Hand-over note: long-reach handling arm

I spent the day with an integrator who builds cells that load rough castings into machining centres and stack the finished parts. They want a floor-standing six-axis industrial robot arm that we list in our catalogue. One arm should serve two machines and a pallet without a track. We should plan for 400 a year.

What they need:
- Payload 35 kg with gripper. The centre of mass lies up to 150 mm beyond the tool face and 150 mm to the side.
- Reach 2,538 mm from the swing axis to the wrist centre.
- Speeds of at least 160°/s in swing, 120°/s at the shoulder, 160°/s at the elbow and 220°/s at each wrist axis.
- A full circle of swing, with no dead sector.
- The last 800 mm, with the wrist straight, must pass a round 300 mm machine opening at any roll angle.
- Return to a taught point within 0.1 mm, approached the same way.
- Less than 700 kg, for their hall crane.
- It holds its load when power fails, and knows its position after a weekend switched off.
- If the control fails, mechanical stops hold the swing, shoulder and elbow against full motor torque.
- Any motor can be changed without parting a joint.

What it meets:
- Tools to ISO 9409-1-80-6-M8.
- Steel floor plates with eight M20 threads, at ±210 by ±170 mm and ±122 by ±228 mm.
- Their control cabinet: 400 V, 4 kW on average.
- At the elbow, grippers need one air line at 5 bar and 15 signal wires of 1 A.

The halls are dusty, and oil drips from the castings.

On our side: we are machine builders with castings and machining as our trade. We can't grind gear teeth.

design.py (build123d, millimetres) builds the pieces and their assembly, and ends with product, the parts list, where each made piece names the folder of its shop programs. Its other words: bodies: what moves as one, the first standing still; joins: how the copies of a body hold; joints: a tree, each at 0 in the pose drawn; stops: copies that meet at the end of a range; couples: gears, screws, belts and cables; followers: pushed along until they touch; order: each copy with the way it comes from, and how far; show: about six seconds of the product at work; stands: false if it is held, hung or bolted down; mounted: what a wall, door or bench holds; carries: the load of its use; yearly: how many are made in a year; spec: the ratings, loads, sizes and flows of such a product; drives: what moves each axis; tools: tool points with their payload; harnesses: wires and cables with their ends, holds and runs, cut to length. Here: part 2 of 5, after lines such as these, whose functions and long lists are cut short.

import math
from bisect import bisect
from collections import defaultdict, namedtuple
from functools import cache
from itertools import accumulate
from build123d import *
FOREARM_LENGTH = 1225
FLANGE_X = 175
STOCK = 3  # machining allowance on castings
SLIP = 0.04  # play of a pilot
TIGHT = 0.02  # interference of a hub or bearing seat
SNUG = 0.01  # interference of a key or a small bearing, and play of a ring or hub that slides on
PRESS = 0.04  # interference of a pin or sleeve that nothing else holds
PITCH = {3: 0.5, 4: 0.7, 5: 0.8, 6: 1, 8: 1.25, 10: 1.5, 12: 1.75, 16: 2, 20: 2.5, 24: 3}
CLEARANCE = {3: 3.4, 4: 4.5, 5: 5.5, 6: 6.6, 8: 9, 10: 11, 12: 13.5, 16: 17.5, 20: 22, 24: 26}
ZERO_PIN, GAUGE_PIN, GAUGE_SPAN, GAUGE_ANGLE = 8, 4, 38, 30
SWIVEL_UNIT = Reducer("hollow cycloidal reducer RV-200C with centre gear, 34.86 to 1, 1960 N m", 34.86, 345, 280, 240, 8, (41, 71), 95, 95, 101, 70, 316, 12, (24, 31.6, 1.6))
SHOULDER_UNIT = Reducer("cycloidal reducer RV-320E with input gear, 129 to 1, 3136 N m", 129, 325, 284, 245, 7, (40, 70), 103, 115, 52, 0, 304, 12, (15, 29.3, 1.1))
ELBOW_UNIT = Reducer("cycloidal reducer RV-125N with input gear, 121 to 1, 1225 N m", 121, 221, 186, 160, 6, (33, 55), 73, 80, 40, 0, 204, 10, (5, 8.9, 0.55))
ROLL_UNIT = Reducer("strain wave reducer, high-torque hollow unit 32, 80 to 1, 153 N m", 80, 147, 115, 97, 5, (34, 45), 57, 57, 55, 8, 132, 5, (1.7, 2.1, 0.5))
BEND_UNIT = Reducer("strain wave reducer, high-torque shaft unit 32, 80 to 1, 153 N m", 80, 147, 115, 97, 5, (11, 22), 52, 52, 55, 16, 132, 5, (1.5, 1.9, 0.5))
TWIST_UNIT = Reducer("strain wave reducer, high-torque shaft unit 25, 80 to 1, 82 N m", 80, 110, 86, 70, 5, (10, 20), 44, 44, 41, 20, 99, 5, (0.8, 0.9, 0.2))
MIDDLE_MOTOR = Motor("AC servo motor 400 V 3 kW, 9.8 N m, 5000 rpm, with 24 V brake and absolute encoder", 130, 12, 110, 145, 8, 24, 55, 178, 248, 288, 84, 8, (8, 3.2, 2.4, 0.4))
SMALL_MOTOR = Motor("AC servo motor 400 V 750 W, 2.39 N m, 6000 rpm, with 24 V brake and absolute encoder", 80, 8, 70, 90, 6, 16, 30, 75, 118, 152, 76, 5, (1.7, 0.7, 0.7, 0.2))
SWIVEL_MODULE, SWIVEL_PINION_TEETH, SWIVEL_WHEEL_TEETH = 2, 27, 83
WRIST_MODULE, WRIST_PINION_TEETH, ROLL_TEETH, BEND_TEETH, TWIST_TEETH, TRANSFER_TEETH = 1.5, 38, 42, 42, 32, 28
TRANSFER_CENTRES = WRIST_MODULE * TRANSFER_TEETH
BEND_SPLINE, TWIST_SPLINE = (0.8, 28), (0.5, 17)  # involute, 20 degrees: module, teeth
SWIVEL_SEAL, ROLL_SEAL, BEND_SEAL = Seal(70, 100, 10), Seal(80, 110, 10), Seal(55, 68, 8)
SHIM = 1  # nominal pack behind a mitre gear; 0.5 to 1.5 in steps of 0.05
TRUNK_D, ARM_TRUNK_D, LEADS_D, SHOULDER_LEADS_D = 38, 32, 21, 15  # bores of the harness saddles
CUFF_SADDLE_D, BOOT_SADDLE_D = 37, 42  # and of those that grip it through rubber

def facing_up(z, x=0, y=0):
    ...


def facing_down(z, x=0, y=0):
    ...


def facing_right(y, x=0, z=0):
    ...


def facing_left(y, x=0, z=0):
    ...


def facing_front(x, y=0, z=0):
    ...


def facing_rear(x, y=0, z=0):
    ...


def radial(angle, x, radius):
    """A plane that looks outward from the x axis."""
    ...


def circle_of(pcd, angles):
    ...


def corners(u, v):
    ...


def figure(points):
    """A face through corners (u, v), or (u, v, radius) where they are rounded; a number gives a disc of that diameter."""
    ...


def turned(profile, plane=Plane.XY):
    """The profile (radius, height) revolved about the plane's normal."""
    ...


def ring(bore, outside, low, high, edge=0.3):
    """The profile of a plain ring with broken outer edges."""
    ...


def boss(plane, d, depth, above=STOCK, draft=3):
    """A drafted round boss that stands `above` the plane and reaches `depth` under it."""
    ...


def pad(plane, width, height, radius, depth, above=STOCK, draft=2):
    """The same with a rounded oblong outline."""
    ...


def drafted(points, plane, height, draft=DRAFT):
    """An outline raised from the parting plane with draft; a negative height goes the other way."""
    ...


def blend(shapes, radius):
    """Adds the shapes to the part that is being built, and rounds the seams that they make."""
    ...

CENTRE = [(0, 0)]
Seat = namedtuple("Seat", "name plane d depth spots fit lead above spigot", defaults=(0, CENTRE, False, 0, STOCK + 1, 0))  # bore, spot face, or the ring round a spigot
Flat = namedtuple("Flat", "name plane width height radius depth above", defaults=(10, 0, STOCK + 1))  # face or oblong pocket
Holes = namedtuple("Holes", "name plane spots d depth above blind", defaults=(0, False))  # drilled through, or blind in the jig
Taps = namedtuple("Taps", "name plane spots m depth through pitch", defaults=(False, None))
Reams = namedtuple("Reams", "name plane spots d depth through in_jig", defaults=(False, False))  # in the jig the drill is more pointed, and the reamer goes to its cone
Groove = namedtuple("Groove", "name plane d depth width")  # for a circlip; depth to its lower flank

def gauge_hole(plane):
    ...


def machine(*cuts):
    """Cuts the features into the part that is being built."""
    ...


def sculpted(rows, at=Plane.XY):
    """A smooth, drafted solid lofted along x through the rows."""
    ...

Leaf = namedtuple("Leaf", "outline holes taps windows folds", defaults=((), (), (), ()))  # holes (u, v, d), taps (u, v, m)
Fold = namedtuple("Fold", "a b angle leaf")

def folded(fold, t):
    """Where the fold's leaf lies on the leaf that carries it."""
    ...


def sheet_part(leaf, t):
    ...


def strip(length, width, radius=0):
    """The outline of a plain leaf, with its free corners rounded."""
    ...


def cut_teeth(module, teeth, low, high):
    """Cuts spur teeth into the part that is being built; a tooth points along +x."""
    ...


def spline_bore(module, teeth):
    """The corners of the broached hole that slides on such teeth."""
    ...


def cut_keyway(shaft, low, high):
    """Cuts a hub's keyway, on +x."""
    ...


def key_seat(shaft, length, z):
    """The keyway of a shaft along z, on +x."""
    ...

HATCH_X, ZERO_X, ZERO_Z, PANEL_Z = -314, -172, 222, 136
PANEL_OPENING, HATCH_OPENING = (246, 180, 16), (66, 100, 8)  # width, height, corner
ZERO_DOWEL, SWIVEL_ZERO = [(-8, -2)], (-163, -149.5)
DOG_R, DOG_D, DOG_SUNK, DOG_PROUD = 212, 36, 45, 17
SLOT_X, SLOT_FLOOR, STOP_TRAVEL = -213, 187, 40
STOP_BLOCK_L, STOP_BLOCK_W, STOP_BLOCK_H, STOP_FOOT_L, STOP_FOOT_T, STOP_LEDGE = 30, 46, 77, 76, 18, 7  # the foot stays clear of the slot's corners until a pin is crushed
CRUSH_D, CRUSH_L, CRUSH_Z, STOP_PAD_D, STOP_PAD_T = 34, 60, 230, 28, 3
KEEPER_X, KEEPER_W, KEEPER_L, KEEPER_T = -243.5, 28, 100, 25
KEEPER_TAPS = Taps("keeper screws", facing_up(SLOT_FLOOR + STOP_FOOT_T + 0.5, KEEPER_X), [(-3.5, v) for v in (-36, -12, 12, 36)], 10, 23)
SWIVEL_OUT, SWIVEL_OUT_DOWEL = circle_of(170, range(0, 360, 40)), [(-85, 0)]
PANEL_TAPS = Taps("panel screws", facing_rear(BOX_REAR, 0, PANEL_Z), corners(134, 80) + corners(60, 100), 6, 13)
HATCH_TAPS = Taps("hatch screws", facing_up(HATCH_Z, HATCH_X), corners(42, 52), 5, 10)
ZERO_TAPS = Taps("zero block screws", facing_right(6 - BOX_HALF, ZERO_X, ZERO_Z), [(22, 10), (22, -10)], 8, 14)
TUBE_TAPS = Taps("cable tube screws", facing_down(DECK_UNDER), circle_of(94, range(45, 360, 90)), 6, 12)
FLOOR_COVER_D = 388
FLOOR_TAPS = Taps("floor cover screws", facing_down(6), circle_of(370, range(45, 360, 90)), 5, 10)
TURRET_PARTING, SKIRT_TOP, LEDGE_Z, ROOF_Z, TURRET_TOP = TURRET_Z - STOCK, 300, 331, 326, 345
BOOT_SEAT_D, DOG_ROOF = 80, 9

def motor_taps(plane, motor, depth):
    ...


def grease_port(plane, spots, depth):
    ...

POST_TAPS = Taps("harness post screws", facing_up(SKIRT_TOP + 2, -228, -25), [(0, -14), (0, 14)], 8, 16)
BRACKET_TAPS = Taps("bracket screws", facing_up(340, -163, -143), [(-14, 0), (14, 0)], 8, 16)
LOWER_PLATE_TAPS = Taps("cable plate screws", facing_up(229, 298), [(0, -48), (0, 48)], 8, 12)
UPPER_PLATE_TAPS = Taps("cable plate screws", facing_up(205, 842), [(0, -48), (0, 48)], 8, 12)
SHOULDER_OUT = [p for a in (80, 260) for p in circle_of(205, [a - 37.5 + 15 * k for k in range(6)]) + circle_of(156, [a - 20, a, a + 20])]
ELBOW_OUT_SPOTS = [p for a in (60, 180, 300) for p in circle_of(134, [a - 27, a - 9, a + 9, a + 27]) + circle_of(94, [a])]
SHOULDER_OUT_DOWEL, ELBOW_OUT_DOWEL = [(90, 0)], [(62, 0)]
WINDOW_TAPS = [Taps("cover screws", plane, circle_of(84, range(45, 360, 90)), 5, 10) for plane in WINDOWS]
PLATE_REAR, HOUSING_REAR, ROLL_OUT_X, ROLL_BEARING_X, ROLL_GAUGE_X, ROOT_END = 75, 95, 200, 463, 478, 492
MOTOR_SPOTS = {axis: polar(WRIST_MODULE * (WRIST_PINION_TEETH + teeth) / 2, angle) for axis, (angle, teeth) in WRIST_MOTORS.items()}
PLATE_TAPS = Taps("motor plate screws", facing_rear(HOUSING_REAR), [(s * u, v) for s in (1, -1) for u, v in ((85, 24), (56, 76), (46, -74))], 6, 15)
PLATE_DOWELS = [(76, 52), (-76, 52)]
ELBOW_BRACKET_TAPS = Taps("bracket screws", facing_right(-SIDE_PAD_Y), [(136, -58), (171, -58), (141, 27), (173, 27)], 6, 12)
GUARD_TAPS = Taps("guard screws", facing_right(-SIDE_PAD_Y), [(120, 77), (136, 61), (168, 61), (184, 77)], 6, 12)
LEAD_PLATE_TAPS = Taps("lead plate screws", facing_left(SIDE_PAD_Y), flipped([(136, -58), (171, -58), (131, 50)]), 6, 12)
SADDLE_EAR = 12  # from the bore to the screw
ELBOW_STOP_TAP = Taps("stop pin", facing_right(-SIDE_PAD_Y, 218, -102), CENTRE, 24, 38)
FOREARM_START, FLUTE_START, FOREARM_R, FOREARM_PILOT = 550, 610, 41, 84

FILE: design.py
FOREARM_OUTLINE = [(0, FOREARM_START - STOCK), (61, FOREARM_START - STOCK), (61, FLUTE_START, 40), (46, 690, 400), (FOREARM_R, 765, 400), (FOREARM_R, 1057, 20), (33, 1083, 60), (25, 1125), (0, 1125)]
FLUTE_ANGLES, FLUTE_FLOOR, FOREARM_PCD = range(0, 360, 60), 41.5, 100
BEND_OUT_Y, DRUM_R, BEND_ZERO_Y = -98, 85, -72
DRUM_FACE_Y = BEND_OUT_Y + BEND_UNIT.flange[0]
CROSS_SEAT_Y, CHEEK_Y, GEAR_FLOOR_Y, GEAR_COVER_Y, BARREL_R = 35, 43, 62, 75, 53
CROSS_CLIP_Y, TRUNNION_ROOT_Y = GEAR_FLOOR_Y - 4, CHEEK_Y - 1.5
SMALL_HUB, LARGE_HUB = 24, 44  # mounting distances of the mitre gears
WEB_X, WEB_T, NECK_SEAT_X, CAP_X, CAP_D = 652, 14, FOREARM_LENGTH - 63, FOREARM_LENGTH + 39, 47
WRIST_DRUM = [(0, -89), (84, -89), (DRUM_R, -84, 6), (DRUM_R, -58, 8), (66, -39, 6), (BARREL_R, -34, 4), (BARREL_R, 16, 30), (41, 39, 6), (28.5, 41, 2), (28, GEAR_FLOOR_Y + 2), (0, GEAR_FLOOR_Y + 2)]
NECK_ROWS = [(-170, -35, 35, -33, 33, 2, 0), (-128, -35, 33, -29, 29, 2.2, 0), (-100, -41, 31, -27, 27, 2.6, 0), (-72, -54, 30, -26, 26, 3, 0), (-30, -60, 29, -26, 26, 3, 0)]  # from the wrist centre
FOREARM_ROOM = [(0, 490), (32, 490), (32, WEB_X - STOCK, 4), (15.5, WEB_X - STOCK), (15.5, WEB_X + WEB_T), (21, WEB_X + WEB_T, 2), (32, 690, 10), (32, 1030, 20), (18, 1080, 20),
                (18, NECK_SEAT_X - 10), (15.5, NECK_SEAT_X - 1), (15.5, FOREARM_LENGTH - 25), (0, FOREARM_LENGTH - 25)]
WRIST_ROOM = [(0, -120), (54, -120), (54, -48, 3), (46, -44), (46, 13, 20), (33, 33, 3), (14, 33), (14, 90), (0, 90)]
FOREARM_BOSSES = [Taps("equipment thread", facing_up(54, x), CENTRE, 8, 12) for x in (820, 1014)]
FOREARM_DOWEL = circle_of(FOREARM_PCD, [90])
DRUM_FACE, NECK_MOUTH = facing_right(DRUM_FACE_Y, FOREARM_LENGTH), facing_front(FOREARM_LENGTH - LARGE_HUB - 1)
BEND_CASE_TAPS = Taps("bend reducer screws", DRUM_FACE.offset(-11), circle_of(BEND_UNIT.case_pcd, range(15, 360, 30)), 5, 11)
WRIST_PORTS = [grease_port(plane, CENTRE, 8) for plane in (facing_up(BARREL_R, FOREARM_LENGTH, -15), facing_down(-BARREL_R, FOREARM_LENGTH, -15))]  # inlet and outlet


def cross_shaft_seat(x):
    plane = facing_left(GEAR_FLOOR_Y, x)
    return [Seat("cross shaft bearing seat", plane, 37 - SNUG, GEAR_FLOOR_Y - CROSS_SEAT_Y, fit=True, lead=0.5, above=1), Groove("circlip groove", plane, 39, GEAR_FLOOR_Y - CROSS_CLIP_Y, 1.6)]  # DIN 472 37 x 1.5


FOREARM_CUTS = [
    Seat("flange face", facing_rear(FOREARM_START), 140),
    Seat("flange pilot", facing_rear(FOREARM_START), FOREARM_PILOT, 5, fit=True, lead=0.5),
    Seat("web face", facing_rear(WEB_X), 46),
    Seat("web bearing seat", facing_rear(WEB_X), 37 + SNUG, WEB_T + 0.5, fit=True, lead=1, above=1),
    Holes("flange bolts", facing_rear(FOREARM_START), circle_of(FOREARM_PCD, FLUTE_ANGLES), CLEARANCE[10], FLUTE_START - FOREARM_START),
    Reams("flange dowel", facing_rear(FOREARM_START), FOREARM_DOWEL, 6, 9),
    *[cut for taps in FOREARM_BOSSES for cut in (Seat("boss face", taps.plane, 40), taps)],
    Seat("drum face", DRUM_FACE, 180),
    Seat("flange recess", DRUM_FACE, BEND_UNIT.flange_d + 1, 11),
    Seat("bend reducer pilot", BEND_CASE_TAPS.plane, BEND_UNIT.body_d, 30.5, fit=True, lead=0.5),
    Seat("mitre gear way", facing_right(CROSS_SEAT_Y - 2, FOREARM_LENGTH), 34, 6, fit=True, above=1),
    BEND_CASE_TAPS,
    Seat("trunnion face", facing_left(GEAR_FLOOR_Y, FOREARM_LENGTH), 70),
    Seat("trunnion", facing_left(GEAR_FLOOR_Y, FOREARM_LENGTH), 96, GEAR_FLOOR_Y - TRUNNION_ROOT_Y, fit=True, lead=0.5, spigot=50 - SNUG),  # g6: the inner ring slides on
    *cross_shaft_seat(FOREARM_LENGTH),
    Seat("cap recess", facing_front(CAP_X + 8), CAP_D + 7, above=8),
    Seat("cap seat", facing_front(CAP_X + 8), CAP_D, 8, fit=True, lead=0.5, above=1),
    Seat("press way", facing_front(CAP_X), 42, 5, above=1),
    Seat("gear relief", NECK_MOUTH, 41, above=10),
    Seat("spindle bearing seat", NECK_MOUTH, 37, NECK_MOUTH.origin.X - NECK_SEAT_X, fit=True, lead=0.5, above=1),
    Seat("spindle way", facing_front(NECK_SEAT_X), 34, 1, above=1),
    Groove("circlip groove", facing_front(NECK_SEAT_X + 14), 39, 0, 1.6),
    Reams("zero pin", facing_front(FOREARM_LENGTH + DRUM_R, BEND_ZERO_Y), CENTRE, ZERO_PIN, 6),
]
FLUTES = [Flat("bolt flute", radial(a, FLUTE_START + 85, FLUTE_FLOOR), 170, 25, 4.2, above=21) for a in FLUTE_ANGLES]


@cache
def forearm_body():
    with BuildPart() as body:
        add(turned(WRIST_DRUM, facing_left(0, FOREARM_LENGTH)))
        blend(sculpted(NECK_ROWS, facing_up(0, FOREARM_LENGTH)), 5)
        add(turned(FOREARM_OUTLINE, facing_front(0)))
        blend([boss(taps.plane, 18, 20, 2, draft) for taps, draft in zip(FOREARM_BOSSES, (32, 18))], 8)
        blend(pad(facing_up(65, 580), 24, 18, 4, 12, 0, 10), 3)
        blend(pad(facing_right(-64, 577), 46, 12, 3, 8, 0, 10), 1.5)
    return body.part


@cache
def forearm_room():
    with BuildPart() as room:
        add(turned(WRIST_ROOM, facing_left(0, FOREARM_LENGTH)))
        add(pad(facing_rear(CAP_X - 4, 5), 72, 80, 4, 20, 0, 0), mode=Mode.SUBTRACT)  # the wall is thick round the sealing cap
        add(turned(FOREARM_ROOM, facing_front(0)))
    return room.part


def make_forearm():
    with BuildPart() as forearm:
        add(forearm_body())
        add(forearm_room(), mode=Mode.SUBTRACT)
        machine(*FOREARM_CUTS, *FLUTES, *WRIST_PORTS)
    return forearm.part


# ================================================================ wrist head: the origin is the wrist centre
TWIST_OUT_X, HEAD_R, CHEEK_R, HEAD_CROSS_X = 156, 61, 40, 2 * TRANSFER_CENTRES
HEAD_POST_X, HEAD_POST_Y, HEAD_POST_HALF, HEAD_POST_END = 102, DRUM_FACE_Y - 1.5, 56, 119
HEAD_GAUGE_X, IDLER_FLOOR_Y = 128, GEAR_FLOOR_Y - 0.5
HEAD_FACE_X = TWIST_OUT_X - TWIST_UNIT.flange[1]
SUPPORT_Y = CHEEK_Y + BEND_SEAL.width + 1  # the support bearing lies in the grease, behind the bend seal
HEAD_DRUM = [(0, 80), (24, 80), (52, 100, 8), (HEAD_R, 110, 8), (HEAD_R, HEAD_FACE_X + 2), (0, HEAD_FACE_X + 2)]
HEAD_BOX = [(0, -31), (28, -30, 10), (29, 48), (0, 48)]
TWIST_CASE_TAPS = Taps("twist reducer screws", facing_front(HEAD_FACE_X), circle_of(TWIST_UNIT.case_pcd, [22.5 + 45 * k for k in range(8)]), 5, 12)
HEAD_POST_FRONT = [(115, -HEAD_POST_HALF, 14), (HEAD_POST_END, 0), (115, HEAD_POST_HALF, 14)]
HEAD_POST = [(DRUM_R + 3, 0), (DRUM_R + 4.5, -HEAD_POST_HALF, 6), *HEAD_POST_FRONT, (DRUM_R + 4.5, HEAD_POST_HALF, 6)]
HEAD_POST_SIDE = [(-100, -60), (-62, -60), (-12, -14), (-12, 14), (-62, 60), (-100, 60)]  # it narrows toward the drum
# Four M10 at 27 kN hold 450 N m by friction, more than the bend axis' peak
HEAD_POST_TAPS = Taps("cover screws", facing_right(HEAD_POST_Y, HEAD_POST_X), [(0, v) for v in (-43, -13, 13, 43)], 10, 23)
HEAD_POST_DOWELS = [(0, 28), (0, -28)]
GEAR_COVER_TAPS = Taps("gear cover screws", facing_left(GEAR_COVER_Y, TRANSFER_CENTRES), corners(TRANSFER_CENTRES + 22, 22) + [(0, 31), (0, -31)], 4, 8)
HEAD_PORTS = [*[grease_port(plane, CENTRE, 10) for plane in (facing_up(29, HEAD_CROSS_X, 25), facing_down(-29, HEAD_CROSS_X, 25))],
              *[grease_port(side(z, x, GEAR_FLOOR_Y + 3), CENTRE, CHEEK_R - 26)._replace(through=False)
                for side, z, x in ((facing_up, CHEEK_R, 1.5 * TRANSFER_CENTRES), (facing_down, -CHEEK_R, 0.5 * TRANSFER_CENTRES))]]  # inlet and outlet of the mitre room and of the gear pocket
HEAD_CUTS = [
    Flat("gear cover face", GEAR_COVER_TAPS.plane, 190, 100),
    Flat("gear pocket", GEAR_COVER_TAPS.plane, 2 * TRANSFER_CENTRES + 51, 51, 25, GEAR_COVER_Y - GEAR_FLOOR_Y),
    *cross_shaft_seat(HEAD_CROSS_X),
    Seat("mitre gear way", facing_left(CROSS_SEAT_Y, HEAD_CROSS_X), 34, 4, above=1),
    Seat("thrust washer seat", facing_left(IDLER_FLOOR_Y, TRANSFER_CENTRES), 20, above=1),
    Reams("idler pin", facing_left(IDLER_FLOOR_Y, TRANSFER_CENTRES), CENTRE, 10 - TIGHT, 7),
    GEAR_COVER_TAPS,
    Flat("post face", HEAD_POST_TAPS.plane, 50, 130),
    HEAD_POST_TAPS,
    Reams("cover dowels", HEAD_POST_TAPS.plane, HEAD_POST_DOWELS, 10, 12),
    Seat("cheek face", facing_right(CHEEK_Y), 2 * CHEEK_R + 8),
    Seat("seal seat", facing_right(CHEEK_Y), BEND_SEAL.outside, BEND_SEAL.width, fit=True, lead=0.5),
    Seat("support bearing seat", facing_right(SUPPORT_Y - 1), 65 - TIGHT, 8, fit=True, lead=0.5, above=1),
    Seat("bearing relief", facing_right(SUPPORT_Y + 7), 60, 1),
    Seat("trunnion way", facing_right(SUPPORT_Y + 8), 52, 2.5),
    Seat("head face", TWIST_CASE_TAPS.plane, 130),
    Seat("twist reducer pilot", TWIST_CASE_TAPS.plane, TWIST_UNIT.body_d, 25, fit=True, lead=0.5),
    TWIST_CASE_TAPS,
    Reams("zero pin", facing_front(HEAD_POST_END, BEND_ZERO_Y), CENTRE, ZERO_PIN, 32, True),
    gauge_hole(radial(GAUGE_ANGLE, HEAD_GAUGE_X, HEAD_R)),
]


@cache
def head_body():
    with BuildPart() as body:
        with BuildSketch(facing_left(CHEEK_Y - 3, TRANSFER_CENTRES)):
            SlotCenterToCenter(HEAD_CROSS_X, 2 * CHEEK_R)
        extrude(amount=GEAR_COVER_Y - CHEEK_Y + 6)
        ridge = [(CHEEK_Y - 2.5, 0), (CHEEK_Y - 1.5, -45), (GEAR_COVER_Y + 1.5, -45), (GEAR_COVER_Y + 2.5, 0), (GEAR_COVER_Y + 1.5, 45), (CHEEK_Y - 1.5, 45)]
        extrude(facing_front(-50).location * figure(ridge), 200, dir=(1, 0, 0), mode=Mode.INTERSECT)
        add(turned(HEAD_DRUM, facing_front(0)))
        add(turned(HEAD_BOX, facing_left(0, HEAD_CROSS_X)))
        post = Solid.extrude(facing_right(HEAD_POST_Y - 2).location * figure(HEAD_POST), Vector(0, 80, 0))
        add(post & Solid.extrude(facing_front(0).location * figure(HEAD_POST_SIDE), Vector(200, 0, 0)))
    return body.part


@cache
def head_room():
    with BuildPart() as room:
        add(turned([(0, -22), (20, -22, 6), (20, 32, 2), (14, 32), (14, 100), (0, 100)], facing_left(0, HEAD_CROSS_X)))
        add(turned([(0, 86), (18.5, 86), (18.5, 108), (40, 108, 2.5), (40, 170), (0, 170)], facing_front(0)))
    return room.part


def make_wrist_head():
    with BuildPart() as head:
        add(head_body())
        add(head_room(), mode=Mode.SUBTRACT)
        machine(*HEAD_CUTS, *HEAD_PORTS)
    return head.part


# ================================================================ wrist cover: a bell from the bend reducer's output to the head's post; z = 0 lies on that output
COVER_R, COVER_T, COVER_GRIP, COVER_POST_GRIP, COVER_RIM_Z = 56, 13, 7, 9.5, BEND_OUT_Y - HEAD_POST_Y
COVER_PARTING, COVER_ARM_Z = COVER_RIM_Z - 2, 10
COVER_BELL = [(0, COVER_PARTING), (DRUM_R + 0.2, COVER_PARTING), (DRUM_R, -4, 4), (COVER_R + 1, COVER_T - 2), (COVER_R, COVER_T, 1), (0, COVER_T)]
COVER_ROOM = [(0, -2), (45, -2, 2), (46, -6, 2), (70, -6, 2), (71, COVER_PARTING), (69, COVER_PARTING - 20), (0, COVER_PARTING - 20)]
COVER_ARM = [(0, -HEAD_POST_HALF), *HEAD_POST_FRONT, (0, HEAD_POST_HALF)]
WAVE_OUT, TWIST_OUT = circle_of(84, range(15, 360, 30)), circle_of(35, range(30, 360, 60))
WAVE_OUT_DOWEL, TWIST_OUT_DOWEL = circle_of(84, [0]), circle_of(56, [0])
WRIST_COVER_CUTS = [
    Flat("rim face", facing_down(COVER_RIM_Z, 25), 240, 190),
    Seat("screw head room", facing_down(COVER_RIM_Z), 146, -4 - COVER_RIM_Z, above=1),
    Seat("reducer pilot", facing_down(-4), BEND_UNIT.output_d, 4, fit=True, lead=0.5, above=1),
    Reams("reducer dowel", facing_down(0), WAVE_OUT_DOWEL, 6, 8),
    Reams("post dowels", facing_down(COVER_RIM_Z, HEAD_POST_X), HEAD_POST_DOWELS, 10, 11),
    Holes("reducer screws", facing_down(0), WAVE_OUT, CLEARANCE[5], COVER_T),
    Holes("post screws", facing_down(COVER_RIM_Z, HEAD_POST_X), HEAD_POST_TAPS.spots, CLEARANCE[10], COVER_ARM_Z - COVER_RIM_Z),
    Holes("key ways to the case screws", facing_down(-4), BEND_CASE_TAPS.spots, 9, COVER_T + 4),
    Seat("centre panel", facing_up(COVER_T), 68, 1.5, above=0.5),
    Seat("counterbores", facing_up(COVER_T), 10, COVER_T - COVER_GRIP, WAVE_OUT, above=0.5),
    Seat("post counterbores", facing_up(COVER_ARM_Z, HEAD_POST_X), 18, COVER_ARM_Z - COVER_RIM_Z - COVER_POST_GRIP, HEAD_POST_TAPS.spots, above=0.5),
]


@cache
def cover_body():
    with BuildPart() as body:
        add(drafted(COVER_ARM, facing_up(COVER_PARTING), COVER_ARM_Z - COVER_PARTING))
        fillet(body.edges().group_by(Axis.Z)[-1], 2)
        add(turned(COVER_BELL))
    return body.part


def make_wrist_cover():
    with BuildPart() as cover:
        add(cover_body())
        add(turned(COVER_ROOM), mode=Mode.SUBTRACT)
        machine(*WRIST_COVER_CUTS)
    return cover.part


# ================================================================ turned pieces: outside and bore as (radius, z), both with z rising
# teeth: module, count, from, to; keyway: shaft, from, to; grooves and inner grooves: floor diameter, from, to; spline: module and count of broached teeth
Round = namedtuple("Round", "outside bore cuts teeth keyway grooves inner_grooves spline", defaults=((), (), None, None, (), (), None))


def stepped(start, *steps, edge=0.5):
    """An outside of (diameter, up to z) steps, with chamfered edges."""
    points, low = [], start
    for k, (d, high) in enumerate(steps):
        r = d / 2
        points += [(r - edge, low), (r, low + edge)] if k == 0 or steps[k - 1][0] < d else [(r, low)]
        points += [(r, high - edge), (r - edge, high)] if k == len(steps) - 1 or steps[k + 1][0] < d else [(r, high)]
        low = high
    return points


def bored(start, *steps, edge=0.5):
    """A bore of (diameter, up to z) steps, with chamfered mouths."""
    return [(-r, z) for r, z in stepped(start, *[(-d, high) for d, high in steps], edge=edge)]


def tip_d(module, teeth):
    return module * (teeth + 2)


def round_part(piece):
    low, high = piece.outside[0][1], piece.outside[-1][1]
    with BuildPart() as part:
        with BuildSketch(Plane.XZ):
            add(figure([*piece.outside, *reversed(piece.bore or [(0, low), (0, high)])]))
        revolve(axis=Axis.Z)
        for d, start, end in piece.grooves:
            add(turned(ring(d, d + 20, start, end)), mode=Mode.SUBTRACT)
        for d, start, end in piece.inner_grooves:
            add(Solid.make_cylinder(d / 2, end - start, facing_up(start)), mode=Mode.SUBTRACT)
        machine(*piece.cuts)
        if piece.spline:
            extrude(Pos(0, 0, low) * figure(spline_bore(*piece.spline)), high - low, dir=(0, 0, 1), mode=Mode.SUBTRACT)
        if piece.teeth:
            cut_teeth(*piece.teeth)
        if piece.keyway:
            cut_keyway(*piece.keyway)
    return part.part


def wrist_pinion(low, high):
    seat = SMALL_MOTOR.shaft_length + 1
    return Round(stepped(5, (30, low), (tip_d(WRIST_MODULE, WRIST_PINION_TEETH), high)), bored(5, (SMALL_MOTOR.shaft, seat), (22, high)),
                 teeth=(WRIST_MODULE, WRIST_PINION_TEETH, low, high), keyway=(SMALL_MOTOR.shaft, 5, seat))


def pin_hole(d, z):
    return Holes("pin hole", Plane((d / 2, 0, z), x_dir=(0, 0, 1), z_dir=(1, 0, 0)), CENTRE, 3, d)


def rim_gauge_hole(d, z):
    return gauge_hole(Plane(Rot(0, 0, GAUGE_ANGLE) * facing_front(d / 2, 0, z).location))


# The gear planes behind the roll reducer, the shafts and their keys
TWIST_PLANE, BEND_PLANE, ROLL_PLANE = (97, 107), (109, 119), (126, 138)
ROLL_TUBE_END, ROLL_TUBE_D, ROLL_PILOT, MID_BEARING_X, TWIST_BEARING_X = 500, 80, 50, 513, 88
# Both wrist drives part at splines inside the forearm's flange. The spindles are located at their mitre gears, and the splines slide as the forearm warms.
# Each twist span whirls first at about 5800 rpm, a fifth over its top speed.
TUBE_END, SPINDLE_START, SPINDLE_END, SPLINE_L, RUN_OUT = 596, 632, FOREARM_LENGTH - SMALL_HUB - 1, 14, 9
TWIST_PIN_X, TWIST_END, WEB_BEARING_X, NOSE_BEARING_X, TUBE_CLIP_X = 604, 611, WEB_X + 3, SPINDLE_END - 7.5, MID_BEARING_X + 7.3
KEY_L, BEND_KEYS, TWIST_KEYS, CROSS_KEYS = 10, (117, SPINDLE_END - 13.5), (100.5, FOREARM_LENGTH - 18), (18, GEAR_FLOOR_Y + 4)
WHEEL_SCREWS, INPUT_SCREWS = circle_of(108, range(0, 360, 60)), circle_of(45, range(0, 360, 60))
ROLL_END_TAPS, ROLL_END_DOWEL = Taps("flange screws", facing_up(ROLL_TUBE_END), circle_of(62, range(30, 360, 30)), 8, 18), circle_of(62, [0])  # at 17 kN each the face stays shut to 2500 N m
FOREARM_TAPS = Taps("forearm bolts", facing_up(FOREARM_START), circle_of(FOREARM_PCD, FLUTE_ANGLES), 10, 23)
TOOL_T, TOOL_GRIP = FLANGE_X - TWIST_OUT_X, 4.8
CABLE_WAY, CABLE_TUBE_L = 64, 177

CABLE_TUBE = Round(stepped(-8, (110, 0), (74 - SLIP, 30), (70, CABLE_TUBE_L), edge=1), bored(-8, (CABLE_WAY, CABLE_TUBE_L), edge=1),
                   [Holes("screw holes", facing_down(-8), TUBE_TAPS.spots, CLEARANCE[6], 8)], grooves=[(71, 14, 16.7)])
SWIVEL_WHEEL = Round(stepped(0, (tip_d(SWIVEL_MODULE, SWIVEL_WHEEL_TEETH), 16)), bored(0, (88, 9), (124, 16)),
                     [Holes("screw holes", facing_up(9), WHEEL_SCREWS, CLEARANCE[6], 9)], (SWIVEL_MODULE, SWIVEL_WHEEL_TEETH, 0, 16))
SWIVEL_PINION = Round(stepped(8, (43, 80), (45 + TIGHT, 95), (48.5, 118), (tip_d(SWIVEL_MODULE, SWIVEL_PINION_TEETH), 138)), bored(8, (MIDDLE_MOTOR.shaft, 56), (33, 138)),
                      teeth=(SWIVEL_MODULE, SWIVEL_PINION_TEETH, 118, 138), keyway=(MIDDLE_MOTOR.shaft, 8, 56))
ROLL_PINION, BEND_PINION, TWIST_PINION = (wrist_pinion(low - PLATE_REAR, high - PLATE_REAR) for low, high in (ROLL_PLANE, BEND_PLANE, TWIST_PLANE))
ROLL_WHEEL = Round(stepped(0, (tip_d(WRIST_MODULE, ROLL_TEETH), 12), (36 - SLIP, 15)), bored(0, (32 + SNUG, 7), (29, 15)),
                   [Holes("screw holes", facing_down(0), INPUT_SCREWS, CLEARANCE[4], 12)], (WRIST_MODULE, ROLL_TEETH, 0, 12))
BEND_WHEEL = Round(stepped(0, (tip_d(WRIST_MODULE, BEND_TEETH), 10), (29, 17)), bored(0, (20 - SNUG, 17)), teeth=(WRIST_MODULE, BEND_TEETH, 0, 10), keyway=(20, 0, 17))
TWIST_WHEEL = Round(stepped(-3, (18, 0), (tip_d(WRIST_MODULE, TWIST_TEETH), 10)), bored(-3, (10 - TIGHT, 10)), teeth=(WRIST_MODULE, TWIST_TEETH, 0, 10), keyway=(10, -3, 10))
TRANSFER_GEAR = Round(stepped(-5, (24, 0), (tip_d(WRIST_MODULE, TRANSFER_TEETH), 10)), bored(-5, (10, 10)), teeth=(WRIST_MODULE, TRANSFER_TEETH, 0, 10), keyway=(10, -5, 10))
IDLER_GEAR = Round(stepped(0, (tip_d(WRIST_MODULE, TRANSFER_TEETH), 10)), bored(0, (14 - TIGHT, 10), edge=0.3), teeth=(WRIST_MODULE, TRANSFER_TEETH, 0, 10))
CROSS_SHAFT = Round(stepped(11.5, (10, SMALL_HUB + SHIM), (18, CROSS_SEAT_Y), (20 + SNUG, CROSS_SEAT_Y + 9), (24, CROSS_CLIP_Y - 9), (20 + SNUG, CROSS_CLIP_Y - 0.2), (10 + TIGHT, GEAR_COVER_Y - 2)),
                    cuts=[key_seat(10, KEY_L, z) for z in CROSS_KEYS])
SEAL_SLEEVE = Round(stepped(TRUNNION_ROOT_Y, (BEND_SEAL.shaft, SUPPORT_Y - 1), edge=0.8), bored(TRUNNION_ROOT_Y, (50 - SNUG - PRESS, SUPPORT_Y - 1), edge=0.3))  # the bend seal's track
SWIVEL_DOG = Round(stepped(-DOG_SUNK, (DOG_D + PRESS, DOG_PROUD), edge=1))
ROLL_WAIST = [(36, ROLL_OUT_X + 10), (34, ROLL_OUT_X + 12), (34, ROLL_BEARING_X - 33), (43, ROLL_BEARING_X - 8)]
ROLL_TUBE = Round([*stepped(ROLL_OUT_X - 4, (ROLL_PILOT - SLIP, ROLL_OUT_X), (97, ROLL_OUT_X + 10)), *ROLL_WAIST, *stepped(0, (86, ROLL_BEARING_X), (ROLL_TUBE_D + TIGHT, ROLL_TUBE_END))[2:]],
                  bored(ROLL_OUT_X - 4, (44, ROLL_TUBE_END), edge=1),
                  [Holes("screw holes", facing_down(ROLL_OUT_X), WAVE_OUT, CLEARANCE[5], 10), Reams("reducer dowel", facing_down(ROLL_OUT_X), [(-u, v) for u, v in WAVE_OUT_DOWEL], 6, 10, True),
                   ROLL_END_TAPS, Reams("flange dowel", ROLL_END_TAPS.plane, ROLL_END_DOWEL, 6, 8)])
ROLL_FLANGE = Round(stepped(ROOT_END + 2, (110, 507), (122, FOREARM_START), (FOREARM_PILOT - 2 * SLIP, FOREARM_START + 4), edge=1),
                    bored(ROOT_END + 2, (ROLL_TUBE_D + TIGHT + SLIP, ROLL_TUBE_END), (34, MID_BEARING_X), (37 - TIGHT, MID_BEARING_X + 7), (77, FOREARM_START + 4)),
                    [Holes("tube screws", facing_up(MID_BEARING_X + 7), ROLL_END_TAPS.spots, CLEARANCE[8], 20), Reams("tube dowel", facing_up(MID_BEARING_X + 7), ROLL_END_DOWEL, 6, 20, True),
                     FOREARM_TAPS, Reams("forearm dowel", FOREARM_TAPS.plane, FOREARM_DOWEL, 6, 8), rim_gauge_hole(122, ROLL_GAUGE_X + GAUGE_SPAN)])
BEND_TUBE = Round(stepped(BEND_PLANE[0], (20 + SNUG, ROLL_PLANE[0] + 7), (25 - TIGHT, TUBE_END - SPLINE_L - RUN_OUT), (tip_d(*BEND_SPLINE), TUBE_END), edge=0.4),
                  bored(BEND_PLANE[0], (14, TUBE_END - 4), (15 - SNUG, TUBE_END), edge=0.2), [key_seat(20, KEY_L, BEND_KEYS[0])], (*BEND_SPLINE, TUBE_END - SPLINE_L, TUBE_END),
                  grooves=[(20.2, TUBE_END - SPLINE_L - RUN_OUT, TUBE_END - SPLINE_L), (23.9, TUBE_CLIP_X, TUBE_CLIP_X + 1.3)])  # with a groove for DIN 471 25 x 1.2
BEND_COUPLING_X = (TUBE_END - SPLINE_L - RUN_OUT + 0.5, SPINDLE_START + SPLINE_L + RUN_OUT - 0.5)
BEND_COUPLING = Round(stepped(BEND_COUPLING_X[0], (30, BEND_COUPLING_X[1]), edge=1), bored(BEND_COUPLING_X[0], (21.2, BEND_COUPLING_X[1]), edge=1), spline=BEND_SPLINE)
# The nose's bore closes to 19 as the mitre gear is pressed on
BEND_SPINDLE = Round(stepped(SPINDLE_START, (tip_d(*BEND_SPLINE), SPINDLE_START + SPLINE_L + RUN_OUT), (25 + SNUG, WEB_BEARING_X + 7), (27, NECK_SEAT_X), (25, SPINDLE_END), edge=0.4),
                     bored(SPINDLE_START, (18 - SNUG, SPINDLE_START + 4), (17, NOSE_BEARING_X), (19 + TIGHT, SPINDLE_END), edge=0.2), [key_seat(25, KEY_L, BEND_KEYS[1])],
                     (*BEND_SPLINE, SPINDLE_START, SPINDLE_START + SPLINE_L), grooves=[(20.2, SPINDLE_START + SPLINE_L, SPINDLE_START + SPLINE_L + RUN_OUT)],
                     inner_grooves=[(19.6, NOSE_BEARING_X + 5, NOSE_BEARING_X + 6.05)])  # with a groove for snap ring SB 19
TWIST_SHAFT = Round(stepped(TWIST_BEARING_X, (10, TWIST_PLANE[1]), (12, TUBE_END - 4.5), (10 - SNUG, TWIST_END), edge=0.4), cuts=[key_seat(10, KEY_L, TWIST_KEYS[0]), pin_hole(10, TWIST_PIN_X)])
TWIST_COUPLING = Round(stepped(TUBE_END + 1, (15, TWIST_END + SPLINE_L)), bored(TUBE_END + 1, (10 + TIGHT, TWIST_END + 0.5), (7.6, TWIST_END + SPLINE_L), edge=0.8),
                       [pin_hole(15, TWIST_PIN_X)], spline=TWIST_SPLINE)
TWIST_SPINDLE = Round(stepped(TWIST_END + 2, (tip_d(*TWIST_SPLINE), SPINDLE_START - 1), (12 - SNUG, SPINDLE_START + 6), (15, NOSE_BEARING_X - 2), (12.5, NOSE_BEARING_X), (10 + SNUG, FOREARM_LENGTH - 11.5)),
                      cuts=[key_seat(10, KEY_L, TWIST_KEYS[1])], teeth=(*TWIST_SPLINE, TWIST_END + 2, SPINDLE_START - RUN_OUT), grooves=[(7, SPINDLE_START - RUN_OUT, SPINDLE_START - 1)])
# Each mitre gear is set to its mounting distance: the two on the spindles by rings ground to length (bore, outside, length), the other four by shim packs
BEND_RING, TWIST_RING = (25.1, 28, FOREARM_LENGTH - LARGE_HUB - NECK_SEAT_X - 14), (10.1, 13, FOREARM_LENGTH - SMALL_HUB - NOSE_BEARING_X - 5)
# ISO 9409-1-80-6-M8: 100 h8, bore 50 H7, six M8 and a dowel hole 8 H7 on a circle of 80
TOOL_FLANGE = Round(stepped(-3, (78, 1), (100, TOOL_T)), bored(-3, (TWIST_UNIT.output_d, 0), (16, TOOL_T - 6), (50, TOOL_T)),
                    [Seat("counterbores", facing_up(TOOL_T - 6), 14, TOOL_T - 6 - TOOL_GRIP, TWIST_OUT, above=0.5), Holes("screw holes", facing_up(TOOL_GRIP), TWIST_OUT, CLEARANCE[8], TOOL_GRIP),
                     Taps("tool screws", facing_up(TOOL_T), circle_of(80, range(0, 360, 60)), 8, 12), Reams("tool dowel", facing_up(TOOL_T), circle_of(80, [90]), 8, 8),
                     Reams("reducer dowel", facing_down(0), [(-u, v) for u, v in TWIST_OUT_DOWEL], 6, 8), rim_gauge_hole(100, HEAD_GAUGE_X + GAUGE_SPAN - TWIST_OUT_X)])


def make_cable_tube():
    return round_part(CABLE_TUBE)


def make_swivel_wheel():
    return round_part(SWIVEL_WHEEL)


def make_swivel_pinion():
    return round_part(SWIVEL_PINION)


def make_roll_pinion():
    return round_part(ROLL_PINION)


def make_bend_pinion():
    return round_part(BEND_PINION)


def make_twist_pinion():
    return round_part(TWIST_PINION)


def make_roll_wheel():
    return round_part(ROLL_WHEEL)


def make_bend_wheel():
    return round_part(BEND_WHEEL)


def make_twist_wheel():
    return round_part(TWIST_WHEEL)


def make_transfer_gear():
    return round_part(TRANSFER_GEAR)


def make_idler_gear():
    return round_part(IDLER_GEAR)


def make_cross_shaft():
    return round_part(CROSS_SHAFT)


def make_seal_sleeve():
    return round_part(SEAL_SLEEVE)


def make_swivel_dog():
    return round_part(SWIVEL_DOG)


def make_roll_tube():
    return round_part(ROLL_TUBE)


def make_roll_flange():
    return round_part(ROLL_FLANGE)


def make_bend_tube():
    return round_part(BEND_TUBE)


def make_bend_coupling():
    return round_part(BEND_COUPLING)


def make_bend_spindle():
    return round_part(BEND_SPINDLE)


def make_twist_shaft():
    return round_part(TWIST_SHAFT)


def make_twist_coupling():
    return round_part(TWIST_COUPLING)


def make_twist_spindle():
    return round_part(TWIST_SPINDLE)

def setting_ring(bore, outside, length):
    with BuildPart() as part:
        with BuildSketch():
            Circle(outside / 2)
            Circle(bore / 2, mode=Mode.SUBTRACT)
        extrude(amount=length)
    return part.part


def make_bend_setting_ring():
    return setting_ring(*BEND_RING)


def make_twist_setting_ring():
    return setting_ring(*TWIST_RING)


def make_tool_flange():
    return round_part(TOOL_FLANGE)


# A crush pin of soft aluminium stands firm to 95 kN, and takes up 3.8 kJ as it is upset by 28 mm, at a mean of 135 kN
CRUSH_TAP, CRUSH_STUD_L = Taps("stud", facing_down(0), CENTRE, 10, 12), 20


def make_crush_pin():
    with BuildPart() as pin:
        with BuildSketch():
            Circle(CRUSH_D / 2)
        extrude(amount=CRUSH_L)
        machine(CRUSH_TAP)
    return pin.part


# ================================================================ pieces milled from plate
MOTOR_PLATE_OUTLINE = [(96, 97, 44), (-96, 97, 44), (-96, -87, 40), (96, -87, 40)]
WRIST_MOTOR_TAPS = {axis: motor_taps(facing_rear(PLATE_REAR, -u, v), SMALL_MOTOR, 14) for axis, (u, v) in MOTOR_SPOTS.items()}
MOTOR_PLATE_CUTS = [
    Seat("motor pilots", facing_rear(PLATE_REAR), SMALL_MOTOR.pilot, HOUSING_REAR - PLATE_REAR + 0.5, list(MOTOR_SPOTS.values()), True, 0.5, 0.5),
    Seat("counterbores", facing_rear(PLATE_REAR), 11, 7, PLATE_TAPS.spots, above=0.5),
    Holes("screw holes", facing_rear(PLATE_REAR + 7), PLATE_TAPS.spots, CLEARANCE[6], 13),
    *WRIST_MOTOR_TAPS.values(),
    Seat("bearing seat", facing_front(HOUSING_REAR), 22 - TIGHT, HOUSING_REAR - TWIST_BEARING_X, fit=True, lead=0.5, above=0.5),
    Seat("bearing relief", facing_front(TWIST_BEARING_X), 18, 1.5, above=0.5),
    Reams("dowels", facing_front(HOUSING_REAR), PLATE_DOWELS, 6, 9),
]
ZERO_BLOCK_T, ZERO_STEP = 15, 24
ZERO_BLOCK_OUTLINE = [(-38, -20, 4), (38, -20, 4), (38, ZERO_STEP, 4), (-16, ZERO_STEP, 10), (-24, 41, 4), (-38, 41, 4)]  # the swivel's dog passes over the step
ZERO_BLOCK_PIN = Reams("zero pin", facing_left(ZERO_STEP, SWIVEL_ZERO[0] - ZERO_X, ZERO_BLOCK_T / 2), CENTRE, ZERO_PIN, 14)
ZERO_BLOCK_CUTS = [Seat("counterbores", facing_up(ZERO_BLOCK_T), 15, 7, ZERO_TAPS.spots, above=0.5), Holes("screw holes", facing_up(8), ZERO_TAPS.spots, CLEARANCE[8], 8),
                   Reams("dowel", facing_up(ZERO_BLOCK_T), ZERO_DOWEL, 10, ZERO_BLOCK_T, True), ZERO_BLOCK_PIN]


def plate_part(outline, plane, thickness, cuts, edge):
    with BuildPart() as plate:
        with BuildSketch(plane):
            add(figure(outline))
        extrude(amount=thickness)
        chamfer(plate.faces().sort_by(Axis(plane.origin, plane.z_dir))[-1].edges(), edge)
        machine(*cuts)
    return plate.part


MOTOR_PLATE = (MOTOR_PLATE_OUTLINE, facing_rear(HOUSING_REAR), HOUSING_REAR - PLATE_REAR, MOTOR_PLATE_CUTS, 0.5)
ZERO_BLOCK = (ZERO_BLOCK_OUTLINE, Plane.XY, ZERO_BLOCK_T, ZERO_BLOCK_CUTS, 1)
STOP_BLOCK_SIDE = [(STOP_FOOT_L / 2, 0, 2), (STOP_FOOT_L / 2, STOP_FOOT_T, 2), (STOP_BLOCK_L / 2, STOP_FOOT_T, 7.5), (STOP_BLOCK_L / 2, STOP_BLOCK_H, 2)]  # the inner fillet ends under the crush pin
STOP_BLOCK_TAP = Taps("crush pin studs", facing_front(STOP_BLOCK_L / 2, CRUSH_Z - SLOT_FLOOR, STOP_BLOCK_W / 2 + SLOT_X + DOG_R), CENTRE, 10, STOP_BLOCK_L, True)
STOP_BLOCK_CUTS = [Flat("keeper ledge", facing_up(STOP_BLOCK_W, 0, STOP_FOOT_T + 32), STOP_FOOT_L, 64, 8, STOP_LEDGE, 1), STOP_BLOCK_TAP]
STOP_BLOCK = (STOP_BLOCK_SIDE + [(-u, v, r) for u, v, r in reversed(STOP_BLOCK_SIDE)], Plane.XY, STOP_BLOCK_W, STOP_BLOCK_CUTS, 0.5)
STOP_KEEPER = ([(*p, 8) for p in corners(KEEPER_L / 2, KEEPER_W / 2)], Plane.XY, KEEPER_T,
               [Holes("screw holes", facing_up(KEEPER_T), [(v, -u) for u, v in KEEPER_TAPS.spots], CLEARANCE[10], KEEPER_T)], 0.5)


def make_motor_plate():
    return plate_part(*MOTOR_PLATE)


def make_zero_block():
    return plate_part(*ZERO_BLOCK)


def make_stop_block():
    return plate_part(*STOP_BLOCK)


def make_stop_keeper():
    return plate_part(*STOP_KEEPER)


# ================================================================ sheet metal
COVER_SHEET, BRACKET_SHEET, POST_SHEET = 2, 4, 6  # brackets and posts bear a push of 250 N
SADDLE_T = 2
Saddle = namedtuple("Saddle", "u v heading d cuff", defaults=(False,))  # on its leaf


def ears(saddle):
    """Holes for the saddle's clinch studs."""
    return [(saddle.u + du, saddle.v + dv, 5) for du, dv in circle_of(saddle.d + 2 * SADDLE_EAR, (saddle.heading + 90, saddle.heading - 90))]


def passing(taps):
    """Clearance holes for the screws of these threads."""
    return [(u, v, CLEARANCE[taps.m]) for u, v in taps.spots]


def joggle(a, b, leaf):
    """Two shallow bends that lift a leaf clear of the arm."""
    width = math.dist(a, b)
    return Fold(a, b, 18, Leaf(strip(15, width), folds=[Fold((15, 0), (15, width), -18, leaf)]))


# The panel and all behind it
MAIN_SOCKETS, USER_SOCKET_AT, AIR_UNION_AT, EARTH_AT = [(45, 0), (-45, 0)], (98, -15), (98, 35), (-98, -15)
MAIN_SOCKET_SCREWS, USER_SOCKET_SCREWS = corners(16, 65), corners(13, 13)  # size 24B bulkhead housing; M23 flange socket
BOARD_SIZE, BOARD_T, BOARD_HOLES, STANDOFF_L = (52, 90), 1.6, corners(21, 40), 10
CELL_AT = (12, -25)
UNION_M = 20
SHELF_SCREWS = Taps("shelf screws", Plane.XY, [(-11, -8), (11, -8)], 6, BRACKET_SHEET)
SOCKET_TAPS = Taps("socket screws", facing_up(BRACKET_SHEET), [(u + a, v + b) for u, v in MAIN_SOCKETS for a, b in MAIN_SOCKET_SCREWS], 4, BRACKET_SHEET, True)


def user_socket_taps(at):
    return [(at[0] + a, at[1] + b, 3) for a, b in USER_SOCKET_SCREWS]


CONNECTOR_PANEL = Leaf([(*p, 6) for p in corners(143, 108)],
                       [*passing(PANEL_TAPS), *passing(SHELF_SCREWS), (*USER_SOCKET_AT, 24), (*AIR_UNION_AT, UNION_M + 0.5), (*EARTH_AT, CLEARANCE[6])],
                       [*[(u, v, 4) for u, v in SOCKET_TAPS.spots], *user_socket_taps(USER_SOCKET_AT)],
                       [[(u + a, v + b, 3) for a, b in corners(17.5, 56)] for u, v in MAIN_SOCKETS])
SHELF_SADDLE, SHELF_Z, SHELF_HALF = Saddle(115, 0, 0, TRUNK_D), 104, 26
HARNESS_SHELF = Leaf([(0, -SHELF_HALF), (70, -SHELF_HALF, 10), (102, -43, 8), (130, -43, 6), (130, 43, 6), (102, 43, 8), (70, SHELF_HALF, 10), (0, SHELF_HALF)], ears(SHELF_SADDLE),
                     folds=[Fold((0, SHELF_HALF), (0, -SHELF_HALF), 90, Leaf(strip(29, 2 * SHELF_HALF, 4), [(PANEL_Z + v - SHELF_Z - 2 * BRACKET_SHEET, SHELF_HALF + u, d) for u, v, d in passing(SHELF_SCREWS)]))])
HATCH = Leaf([(*p, 8) for p in corners(51, 61)], [*passing(HATCH_TAPS), *[(u, v, 4.2) for u, v in BOARD_HOLES]])
CORE_COVER = Leaf(100, passing(WINDOW_TAPS[0]))
FLOOR_COVER = Leaf(FLOOR_COVER_D, [*passing(FLOOR_TAPS), (0, 0, 6)])  # with a drain hole
GLIDE_MAT, MAT_SHEET = Leaf(340, FLOOR_COVER.holes[-1:]), 2  # it carries the swivel's harness loop, and keeps it off the steel
GASKET_SHEET, GASKET_GAP = 1.5, 1.2  # as cut, and as squeezed
PANEL_GASKET, HATCH_GASKET = (Leaf(cover.outline, passing(taps), windows=[[(*p, radius) for p in corners(width / 2, height / 2)]])
                              for cover, taps, (width, height, radius) in ((CONNECTOR_PANEL, PANEL_TAPS, PANEL_OPENING), (HATCH, HATCH_TAPS, HATCH_OPENING)))
GEAR_COVER = Leaf([(*p, CHEEK_R - 1) for p in corners(TRANSFER_CENTRES + CHEEK_R, CHEEK_R)], passing(GEAR_COVER_TAPS))
POST_FOOT, BRACKET_FOOT = (taps.plane.origin.Z + 2 * POST_SHEET for taps in (POST_TAPS, BRACKET_TAPS))
POST_SADDLE, POST_CLAMP, POST_Y = Saddle(-204, 497, 180, BOOT_SADDLE_D), (-239, 405), -64
HARNESS_POST = Leaf([(-258, POST_FOOT), (-208, POST_FOOT), (-208, 372, 10), (-175, 385, 6), (-172, 526, 6), (-124, 526, 4), (-124, 548, 4), (-235, 550, 6), (-248, 470, 20), (-258, 350, 20)],
                    [*ears(POST_SADDLE), (*POST_CLAMP, 5)],
                    folds=[Fold((-258, POST_FOOT), (-208, POST_FOOT), -90, Leaf(strip(60, 50, 6), [(19, 30, CLEARANCE[8]), (47, 30, CLEARANCE[8])]))])
BRACKET_SADDLE, BRACKET_Y = Saddle(-110, 410, 20, CUFF_SADDLE_D, True), -274
TIE_HOLES = [(-205, 371), (-185, 371), (-132, 371), (-143, 416)]
TURRET_BRACKET = Leaf([(-215, BRACKET_FOOT), (-135, BRACKET_FOOT), (-135, 358), (-84, 372, 6), (-76, 428, 6), (-118, 458, 6), (-174, 397, 20), (-215, 384, 5)],
                      [*ears(BRACKET_SADDLE), *[(u, v, 6) for u, v in TIE_HOLES]],
                      folds=[Fold((-215, BRACKET_FOOT), (-135, BRACKET_FOOT), -90, Leaf([(0, 0), (58, 0, 20), (139, 24, 6), (139, 80, 6), (0, 80)], [(125, 38, CLEARANCE[8]), (125, 66, CLEARANCE[8]), (118.5, 52, ZERO_PIN + 1)]))])
LEAD_POST_SADDLE, LEAD_POST_Y = Saddle(-130, 520, 0, SHOULDER_LEADS_D), 196
LEAD_POST = Leaf([(-137, BRACKET_FOOT), (-83, BRACKET_FOOT), (-83, 374, 20), (-116, 480, 20), (-116, 552, 6), (-144, 552, 6), (-144, 480, 20), (-137, 374, 20)], ears(LEAD_POST_SADDLE),
                 folds=[Fold((-137, BRACKET_FOOT), (-83, BRACKET_FOOT), 90, Leaf(strip(32, 54, 6), [(19, 13, CLEARANCE[8]), (19, 41, CLEARANCE[8])]))])
LOWER_SADDLE, UPPER_SADDLE = Saddle(44, 85, 180, CUFF_SADDLE_D, True), Saddle(43, 83, 180, CUFF_SADDLE_D, True)
LOWER_CABLE_PLATE = Leaf([(-22, -85), (20, -85, 3), (20, 85, 3), (-22, 85)], passing(LOWER_PLATE_TAPS),
                         folds=[joggle((-22, 85), (-22, -85), Leaf([(0, 0), (142, 0, 3), (102, 85, 160), (142, 170, 3), (0, 170)], [*ears(LOWER_SADDLE), (108, 11, 6), (108, 159, 6)]))])
UPPER_CABLE_PLATE = Leaf(corners(17, 83), passing(UPPER_PLATE_TAPS),
                         folds=[joggle((-17, 83), (-17, -83), Leaf(strip(62, 166, 3), [*ears(UPPER_SADDLE), *[(u, v, 6) for u in (16, 44) for v in (25, 141)]])), joggle((17, -83), (17, 83), Leaf(strip(52, 166, 3)))])
ELBOW_SADDLE, BRACKET_EDGE, BRACKET_REACH = Saddle(46, -15, 110, CUFF_SADDLE_D, True), ((256, -130), (310, -44)), 130
BRACKET_WEB = math.dist(*BRACKET_EDGE)
WEB_OUTLINE = [(0, 0), (3, 0), (20, 20, 8), (100, 20, 8), (118, 0), (BRACKET_REACH, 0), (BRACKET_REACH, BRACKET_WEB), (0, BRACKET_WEB)]  # the notch clears the arm on its stop
ELBOW_BRACKET = Leaf([(127, -69, 5), (174, -72, 10), (192, -128, 8), (236, -136, 6), (251, -127), *BRACKET_EDGE, (305, -41), (312, -14, 5), (280, 1, 5), (241, -32, 10), (187, -3, 8), (185, 37, 4), (131, 37, 4)],
                     [*passing(ELBOW_BRACKET_TAPS), (ELBOW_STOP_TAP.plane.origin.X, ELBOW_STOP_TAP.plane.origin.Z, CLEARANCE[ELBOW_STOP_TAP.m])],
                     folds=[Fold(*BRACKET_EDGE, 90, Leaf(WEB_OUTLINE, folds=[Fold((BRACKET_REACH, 0), (BRACKET_REACH, BRACKET_WEB), 90, Leaf(
                         [(0, 0), (6, 0), (6, -62, 5), (56, -62, 6), (86, -14, 6), (86, 10, 6), (40, BRACKET_WEB, 6), (0, BRACKET_WEB)], [*ears(ELBOW_SADDLE), (26, 62, 6)]))]))])
CABLE_GUARD = Leaf([(126, 50, 4), (178, 50, 4), (195, 70, 6), (197, 82, 4), (221, 84, 30), (260, 65, 4), (284, 87, 4), (251, 120, 40), (223, 122), (223, 127), (102, 127), (102, 112), (108, 72, 10)], passing(GUARD_TAPS),
                   folds=[Fold((223, 127), (102, 127), -90, Leaf(strip(70, 121, 10)))])
FAR_SADDLE, LEADS_SADDLE, ELBOW_SOCKET_AT, ELBOW_UNION_AT = Saddle(85, -22, 180, ARM_TRUNK_D), Saddle(-52, 50, 180, LEADS_D), (28, 22), (63, 42)
LEAD_PLATE = Leaf([(-80, -64), (186, -64, 8), (186, 72, 8), (0, 72, 20), (-74, 90, 8), (-74, 0), (-80, 0)], [*passing(LEAD_PLATE_TAPS), *ears(FAR_SADDLE), *ears(LEADS_SADDLE)],
                  folds=[Fold((-80, 0), (-80, -64), 90, Leaf(strip(83, 64, 6), [(*ELBOW_SOCKET_AT, 24), (*ELBOW_UNION_AT, UNION_M + 0.5)], user_socket_taps(ELBOW_SOCKET_AT)))])


def sheet_threads(leaf, t, at=Location()):
    own = [{"male": False, "d": m, "pitch": PITCH[m], "from": (at * Pos(u, v, t)).position, "to": (at * Pos(u, v, 0)).position} for u, v, m in leaf.taps]
    return own + [thread for fold in leaf.folds for thread in sheet_threads(fold.leaf, t, at * folded(fold, t))]


def make_connector_panel():
    return sheet_part(CONNECTOR_PANEL, BRACKET_SHEET)


def make_harness_shelf():
    return sheet_part(HARNESS_SHELF, BRACKET_SHEET)


def make_hatch():
    return sheet_part(HATCH, COVER_SHEET)


def make_panel_gasket():
    return sheet_part(PANEL_GASKET, GASKET_SHEET)


def make_hatch_gasket():
    return sheet_part(HATCH_GASKET, GASKET_SHEET)


def make_floor_cover():
    return sheet_part(FLOOR_COVER, COVER_SHEET)


def make_glide_mat():
    return sheet_part(GLIDE_MAT, MAT_SHEET)


def make_core_cover():
    return sheet_part(CORE_COVER, COVER_SHEET)


def make_gear_cover():
    return sheet_part(GEAR_COVER, COVER_SHEET)


def make_harness_post():
    return sheet_part(HARNESS_POST, POST_SHEET)


def make_turret_bracket():
    return sheet_part(TURRET_BRACKET, POST_SHEET)


def make_lead_post():
    return sheet_part(LEAD_POST, POST_SHEET)


def make_lower_cable_plate():
    return sheet_part(LOWER_CABLE_PLATE, BRACKET_SHEET)


def make_upper_cable_plate():
    return sheet_part(UPPER_CABLE_PLATE, BRACKET_SHEET)


def make_elbow_bracket():
    return sheet_part(ELBOW_BRACKET, BRACKET_SHEET)


def make_cable_guard():
    return sheet_part(CABLE_GUARD, BRACKET_SHEET)


def make_lead_plate():
    return sheet_part(LEAD_PLATE, BRACKET_SHEET)


def make_battery_board():
    with BuildPart() as board:
        with BuildSketch():
            Rectangle(*BOARD_SIZE)
            with Locations(*BOARD_HOLES):
                Circle(1.6, mode=Mode.SUBTRACT)
            with Locations(CELL_AT), Locations((-6, 2.75), (6, 49.2)):
                Circle(1.32, mode=Mode.SUBTRACT)  # pegs of the cell's holder
        extrude(amount=BOARD_T)
    return board.part


# ================================================================ rubber round the harness
# A cuff is wrapped round the trunk under a saddle; its soft ends ease the bend there
CUFF_BORE, CUFF_T, CUFF_L, CUFF_WRAP = ARM_TRUNK_D, 3, 64, 356
# The boot shuts the mouth of the cable tube: its foot is bonded into the turret, and the post's saddle grips its neck on the harness
BOOT_WALL, BOOT_FOOT_D, BOOT_FOOT_L, BOOT_NECK_D, BOOT_NECK_L = 2, BOOT_SEAT_D - 0.2, 16, BOOT_SADDLE_D + 0.8, 28
BOOT_PIVOT = Vector(POST_SADDLE.u + BOOT_NECK_L / 2, 0, ROOF_Z + SWIVEL_SEAL.width + BOOT_FOOT_L)
BOOT_ROWS = [(0, -BOOT_PIVOT.X, 0, BOOT_FOOT_D, BOOT_FOOT_D), (7, 182, -4, 66, 67), (18, 168, -24, 52, 60), (31, 165, -58, 66, 64), (45, 167, -86, 102, 58), (57, 159, -98, 102, 54),
             (68, 150, -97, 78, 50), (80, 144, -94, 54, 45), (90, POST_SADDLE.v - BOOT_PIVOT.Z, POST_Y - POST_SHEET - BOOT_SADDLE_D / 2, BOOT_NECK_D, BOOT_NECK_D)]  # angle and radius about the pivot, y, height, width


def boot_plane(angle, radius, y):
    return Plane(Pos(BOOT_PIVOT) * Rot(0, -angle, 0) * Pos(radius, y))


def boot_form(inset=0, beyond=0):
    """The boot as a solid, or its inside."""
    with BuildPart() as form:
        for *place, height, width in BOOT_ROWS:
            with BuildSketch(boot_plane(*place)):
                Circle(width / 2 - inset)
                scale(by=((height - 2 * inset) / (width - 2 * inset), 1, 1))
        loft()
        for end, length in zip(form.faces().filter_by(GeomType.PLANE).sort_by(Axis.Z), (BOOT_FOOT_L, BOOT_NECK_L)):
            extrude(end, length + beyond)
    return form.part


def make_swivel_boot():
    with BuildPart() as boot:
        add(boot_form())
        add(boot_form(BOOT_WALL, 1), mode=Mode.SUBTRACT)
    return boot.part


def make_harness_cuff():
    """It lies along x, with its seam down."""
    with BuildPart() as cuff:
        with BuildSketch(Plane.XY.rotated((90 - CUFF_WRAP / 2, 0, 0))):
            with Locations((0, (CUFF_BORE + CUFF_T) / 2)):
                Rectangle(CUFF_L, CUFF_T)
        revolve(axis=Axis.X, revolution_arc=CUFF_WRAP)
    return cuff.part


# ================================================================ reducers: case, output and input; their teeth and discs stay undrawn
CORD, GROOVE_DEPTH, GROOVE_WIDTH = 3, 2.4, 4
OUTPUT_TAPS = {unit: Taps("output", facing_down(0), spots, m, depth) for unit, spots, m, depth in (
    (SWIVEL_UNIT, SWIVEL_OUT, 16, 29), (SHOULDER_UNIT, SHOULDER_OUT, 12, 22), (ELBOW_UNIT, ELBOW_OUT_SPOTS, 10, 21), (ROLL_UNIT, WAVE_OUT, 5, 12), (BEND_UNIT, WAVE_OUT, 5, 12), (TWIST_UNIT, TWIST_OUT, 8, 14))}
OUTPUT_DOWELS = {SWIVEL_UNIT: SWIVEL_OUT_DOWEL, SHOULDER_UNIT: SHOULDER_OUT_DOWEL, ELBOW_UNIT: ELBOW_OUT_DOWEL}
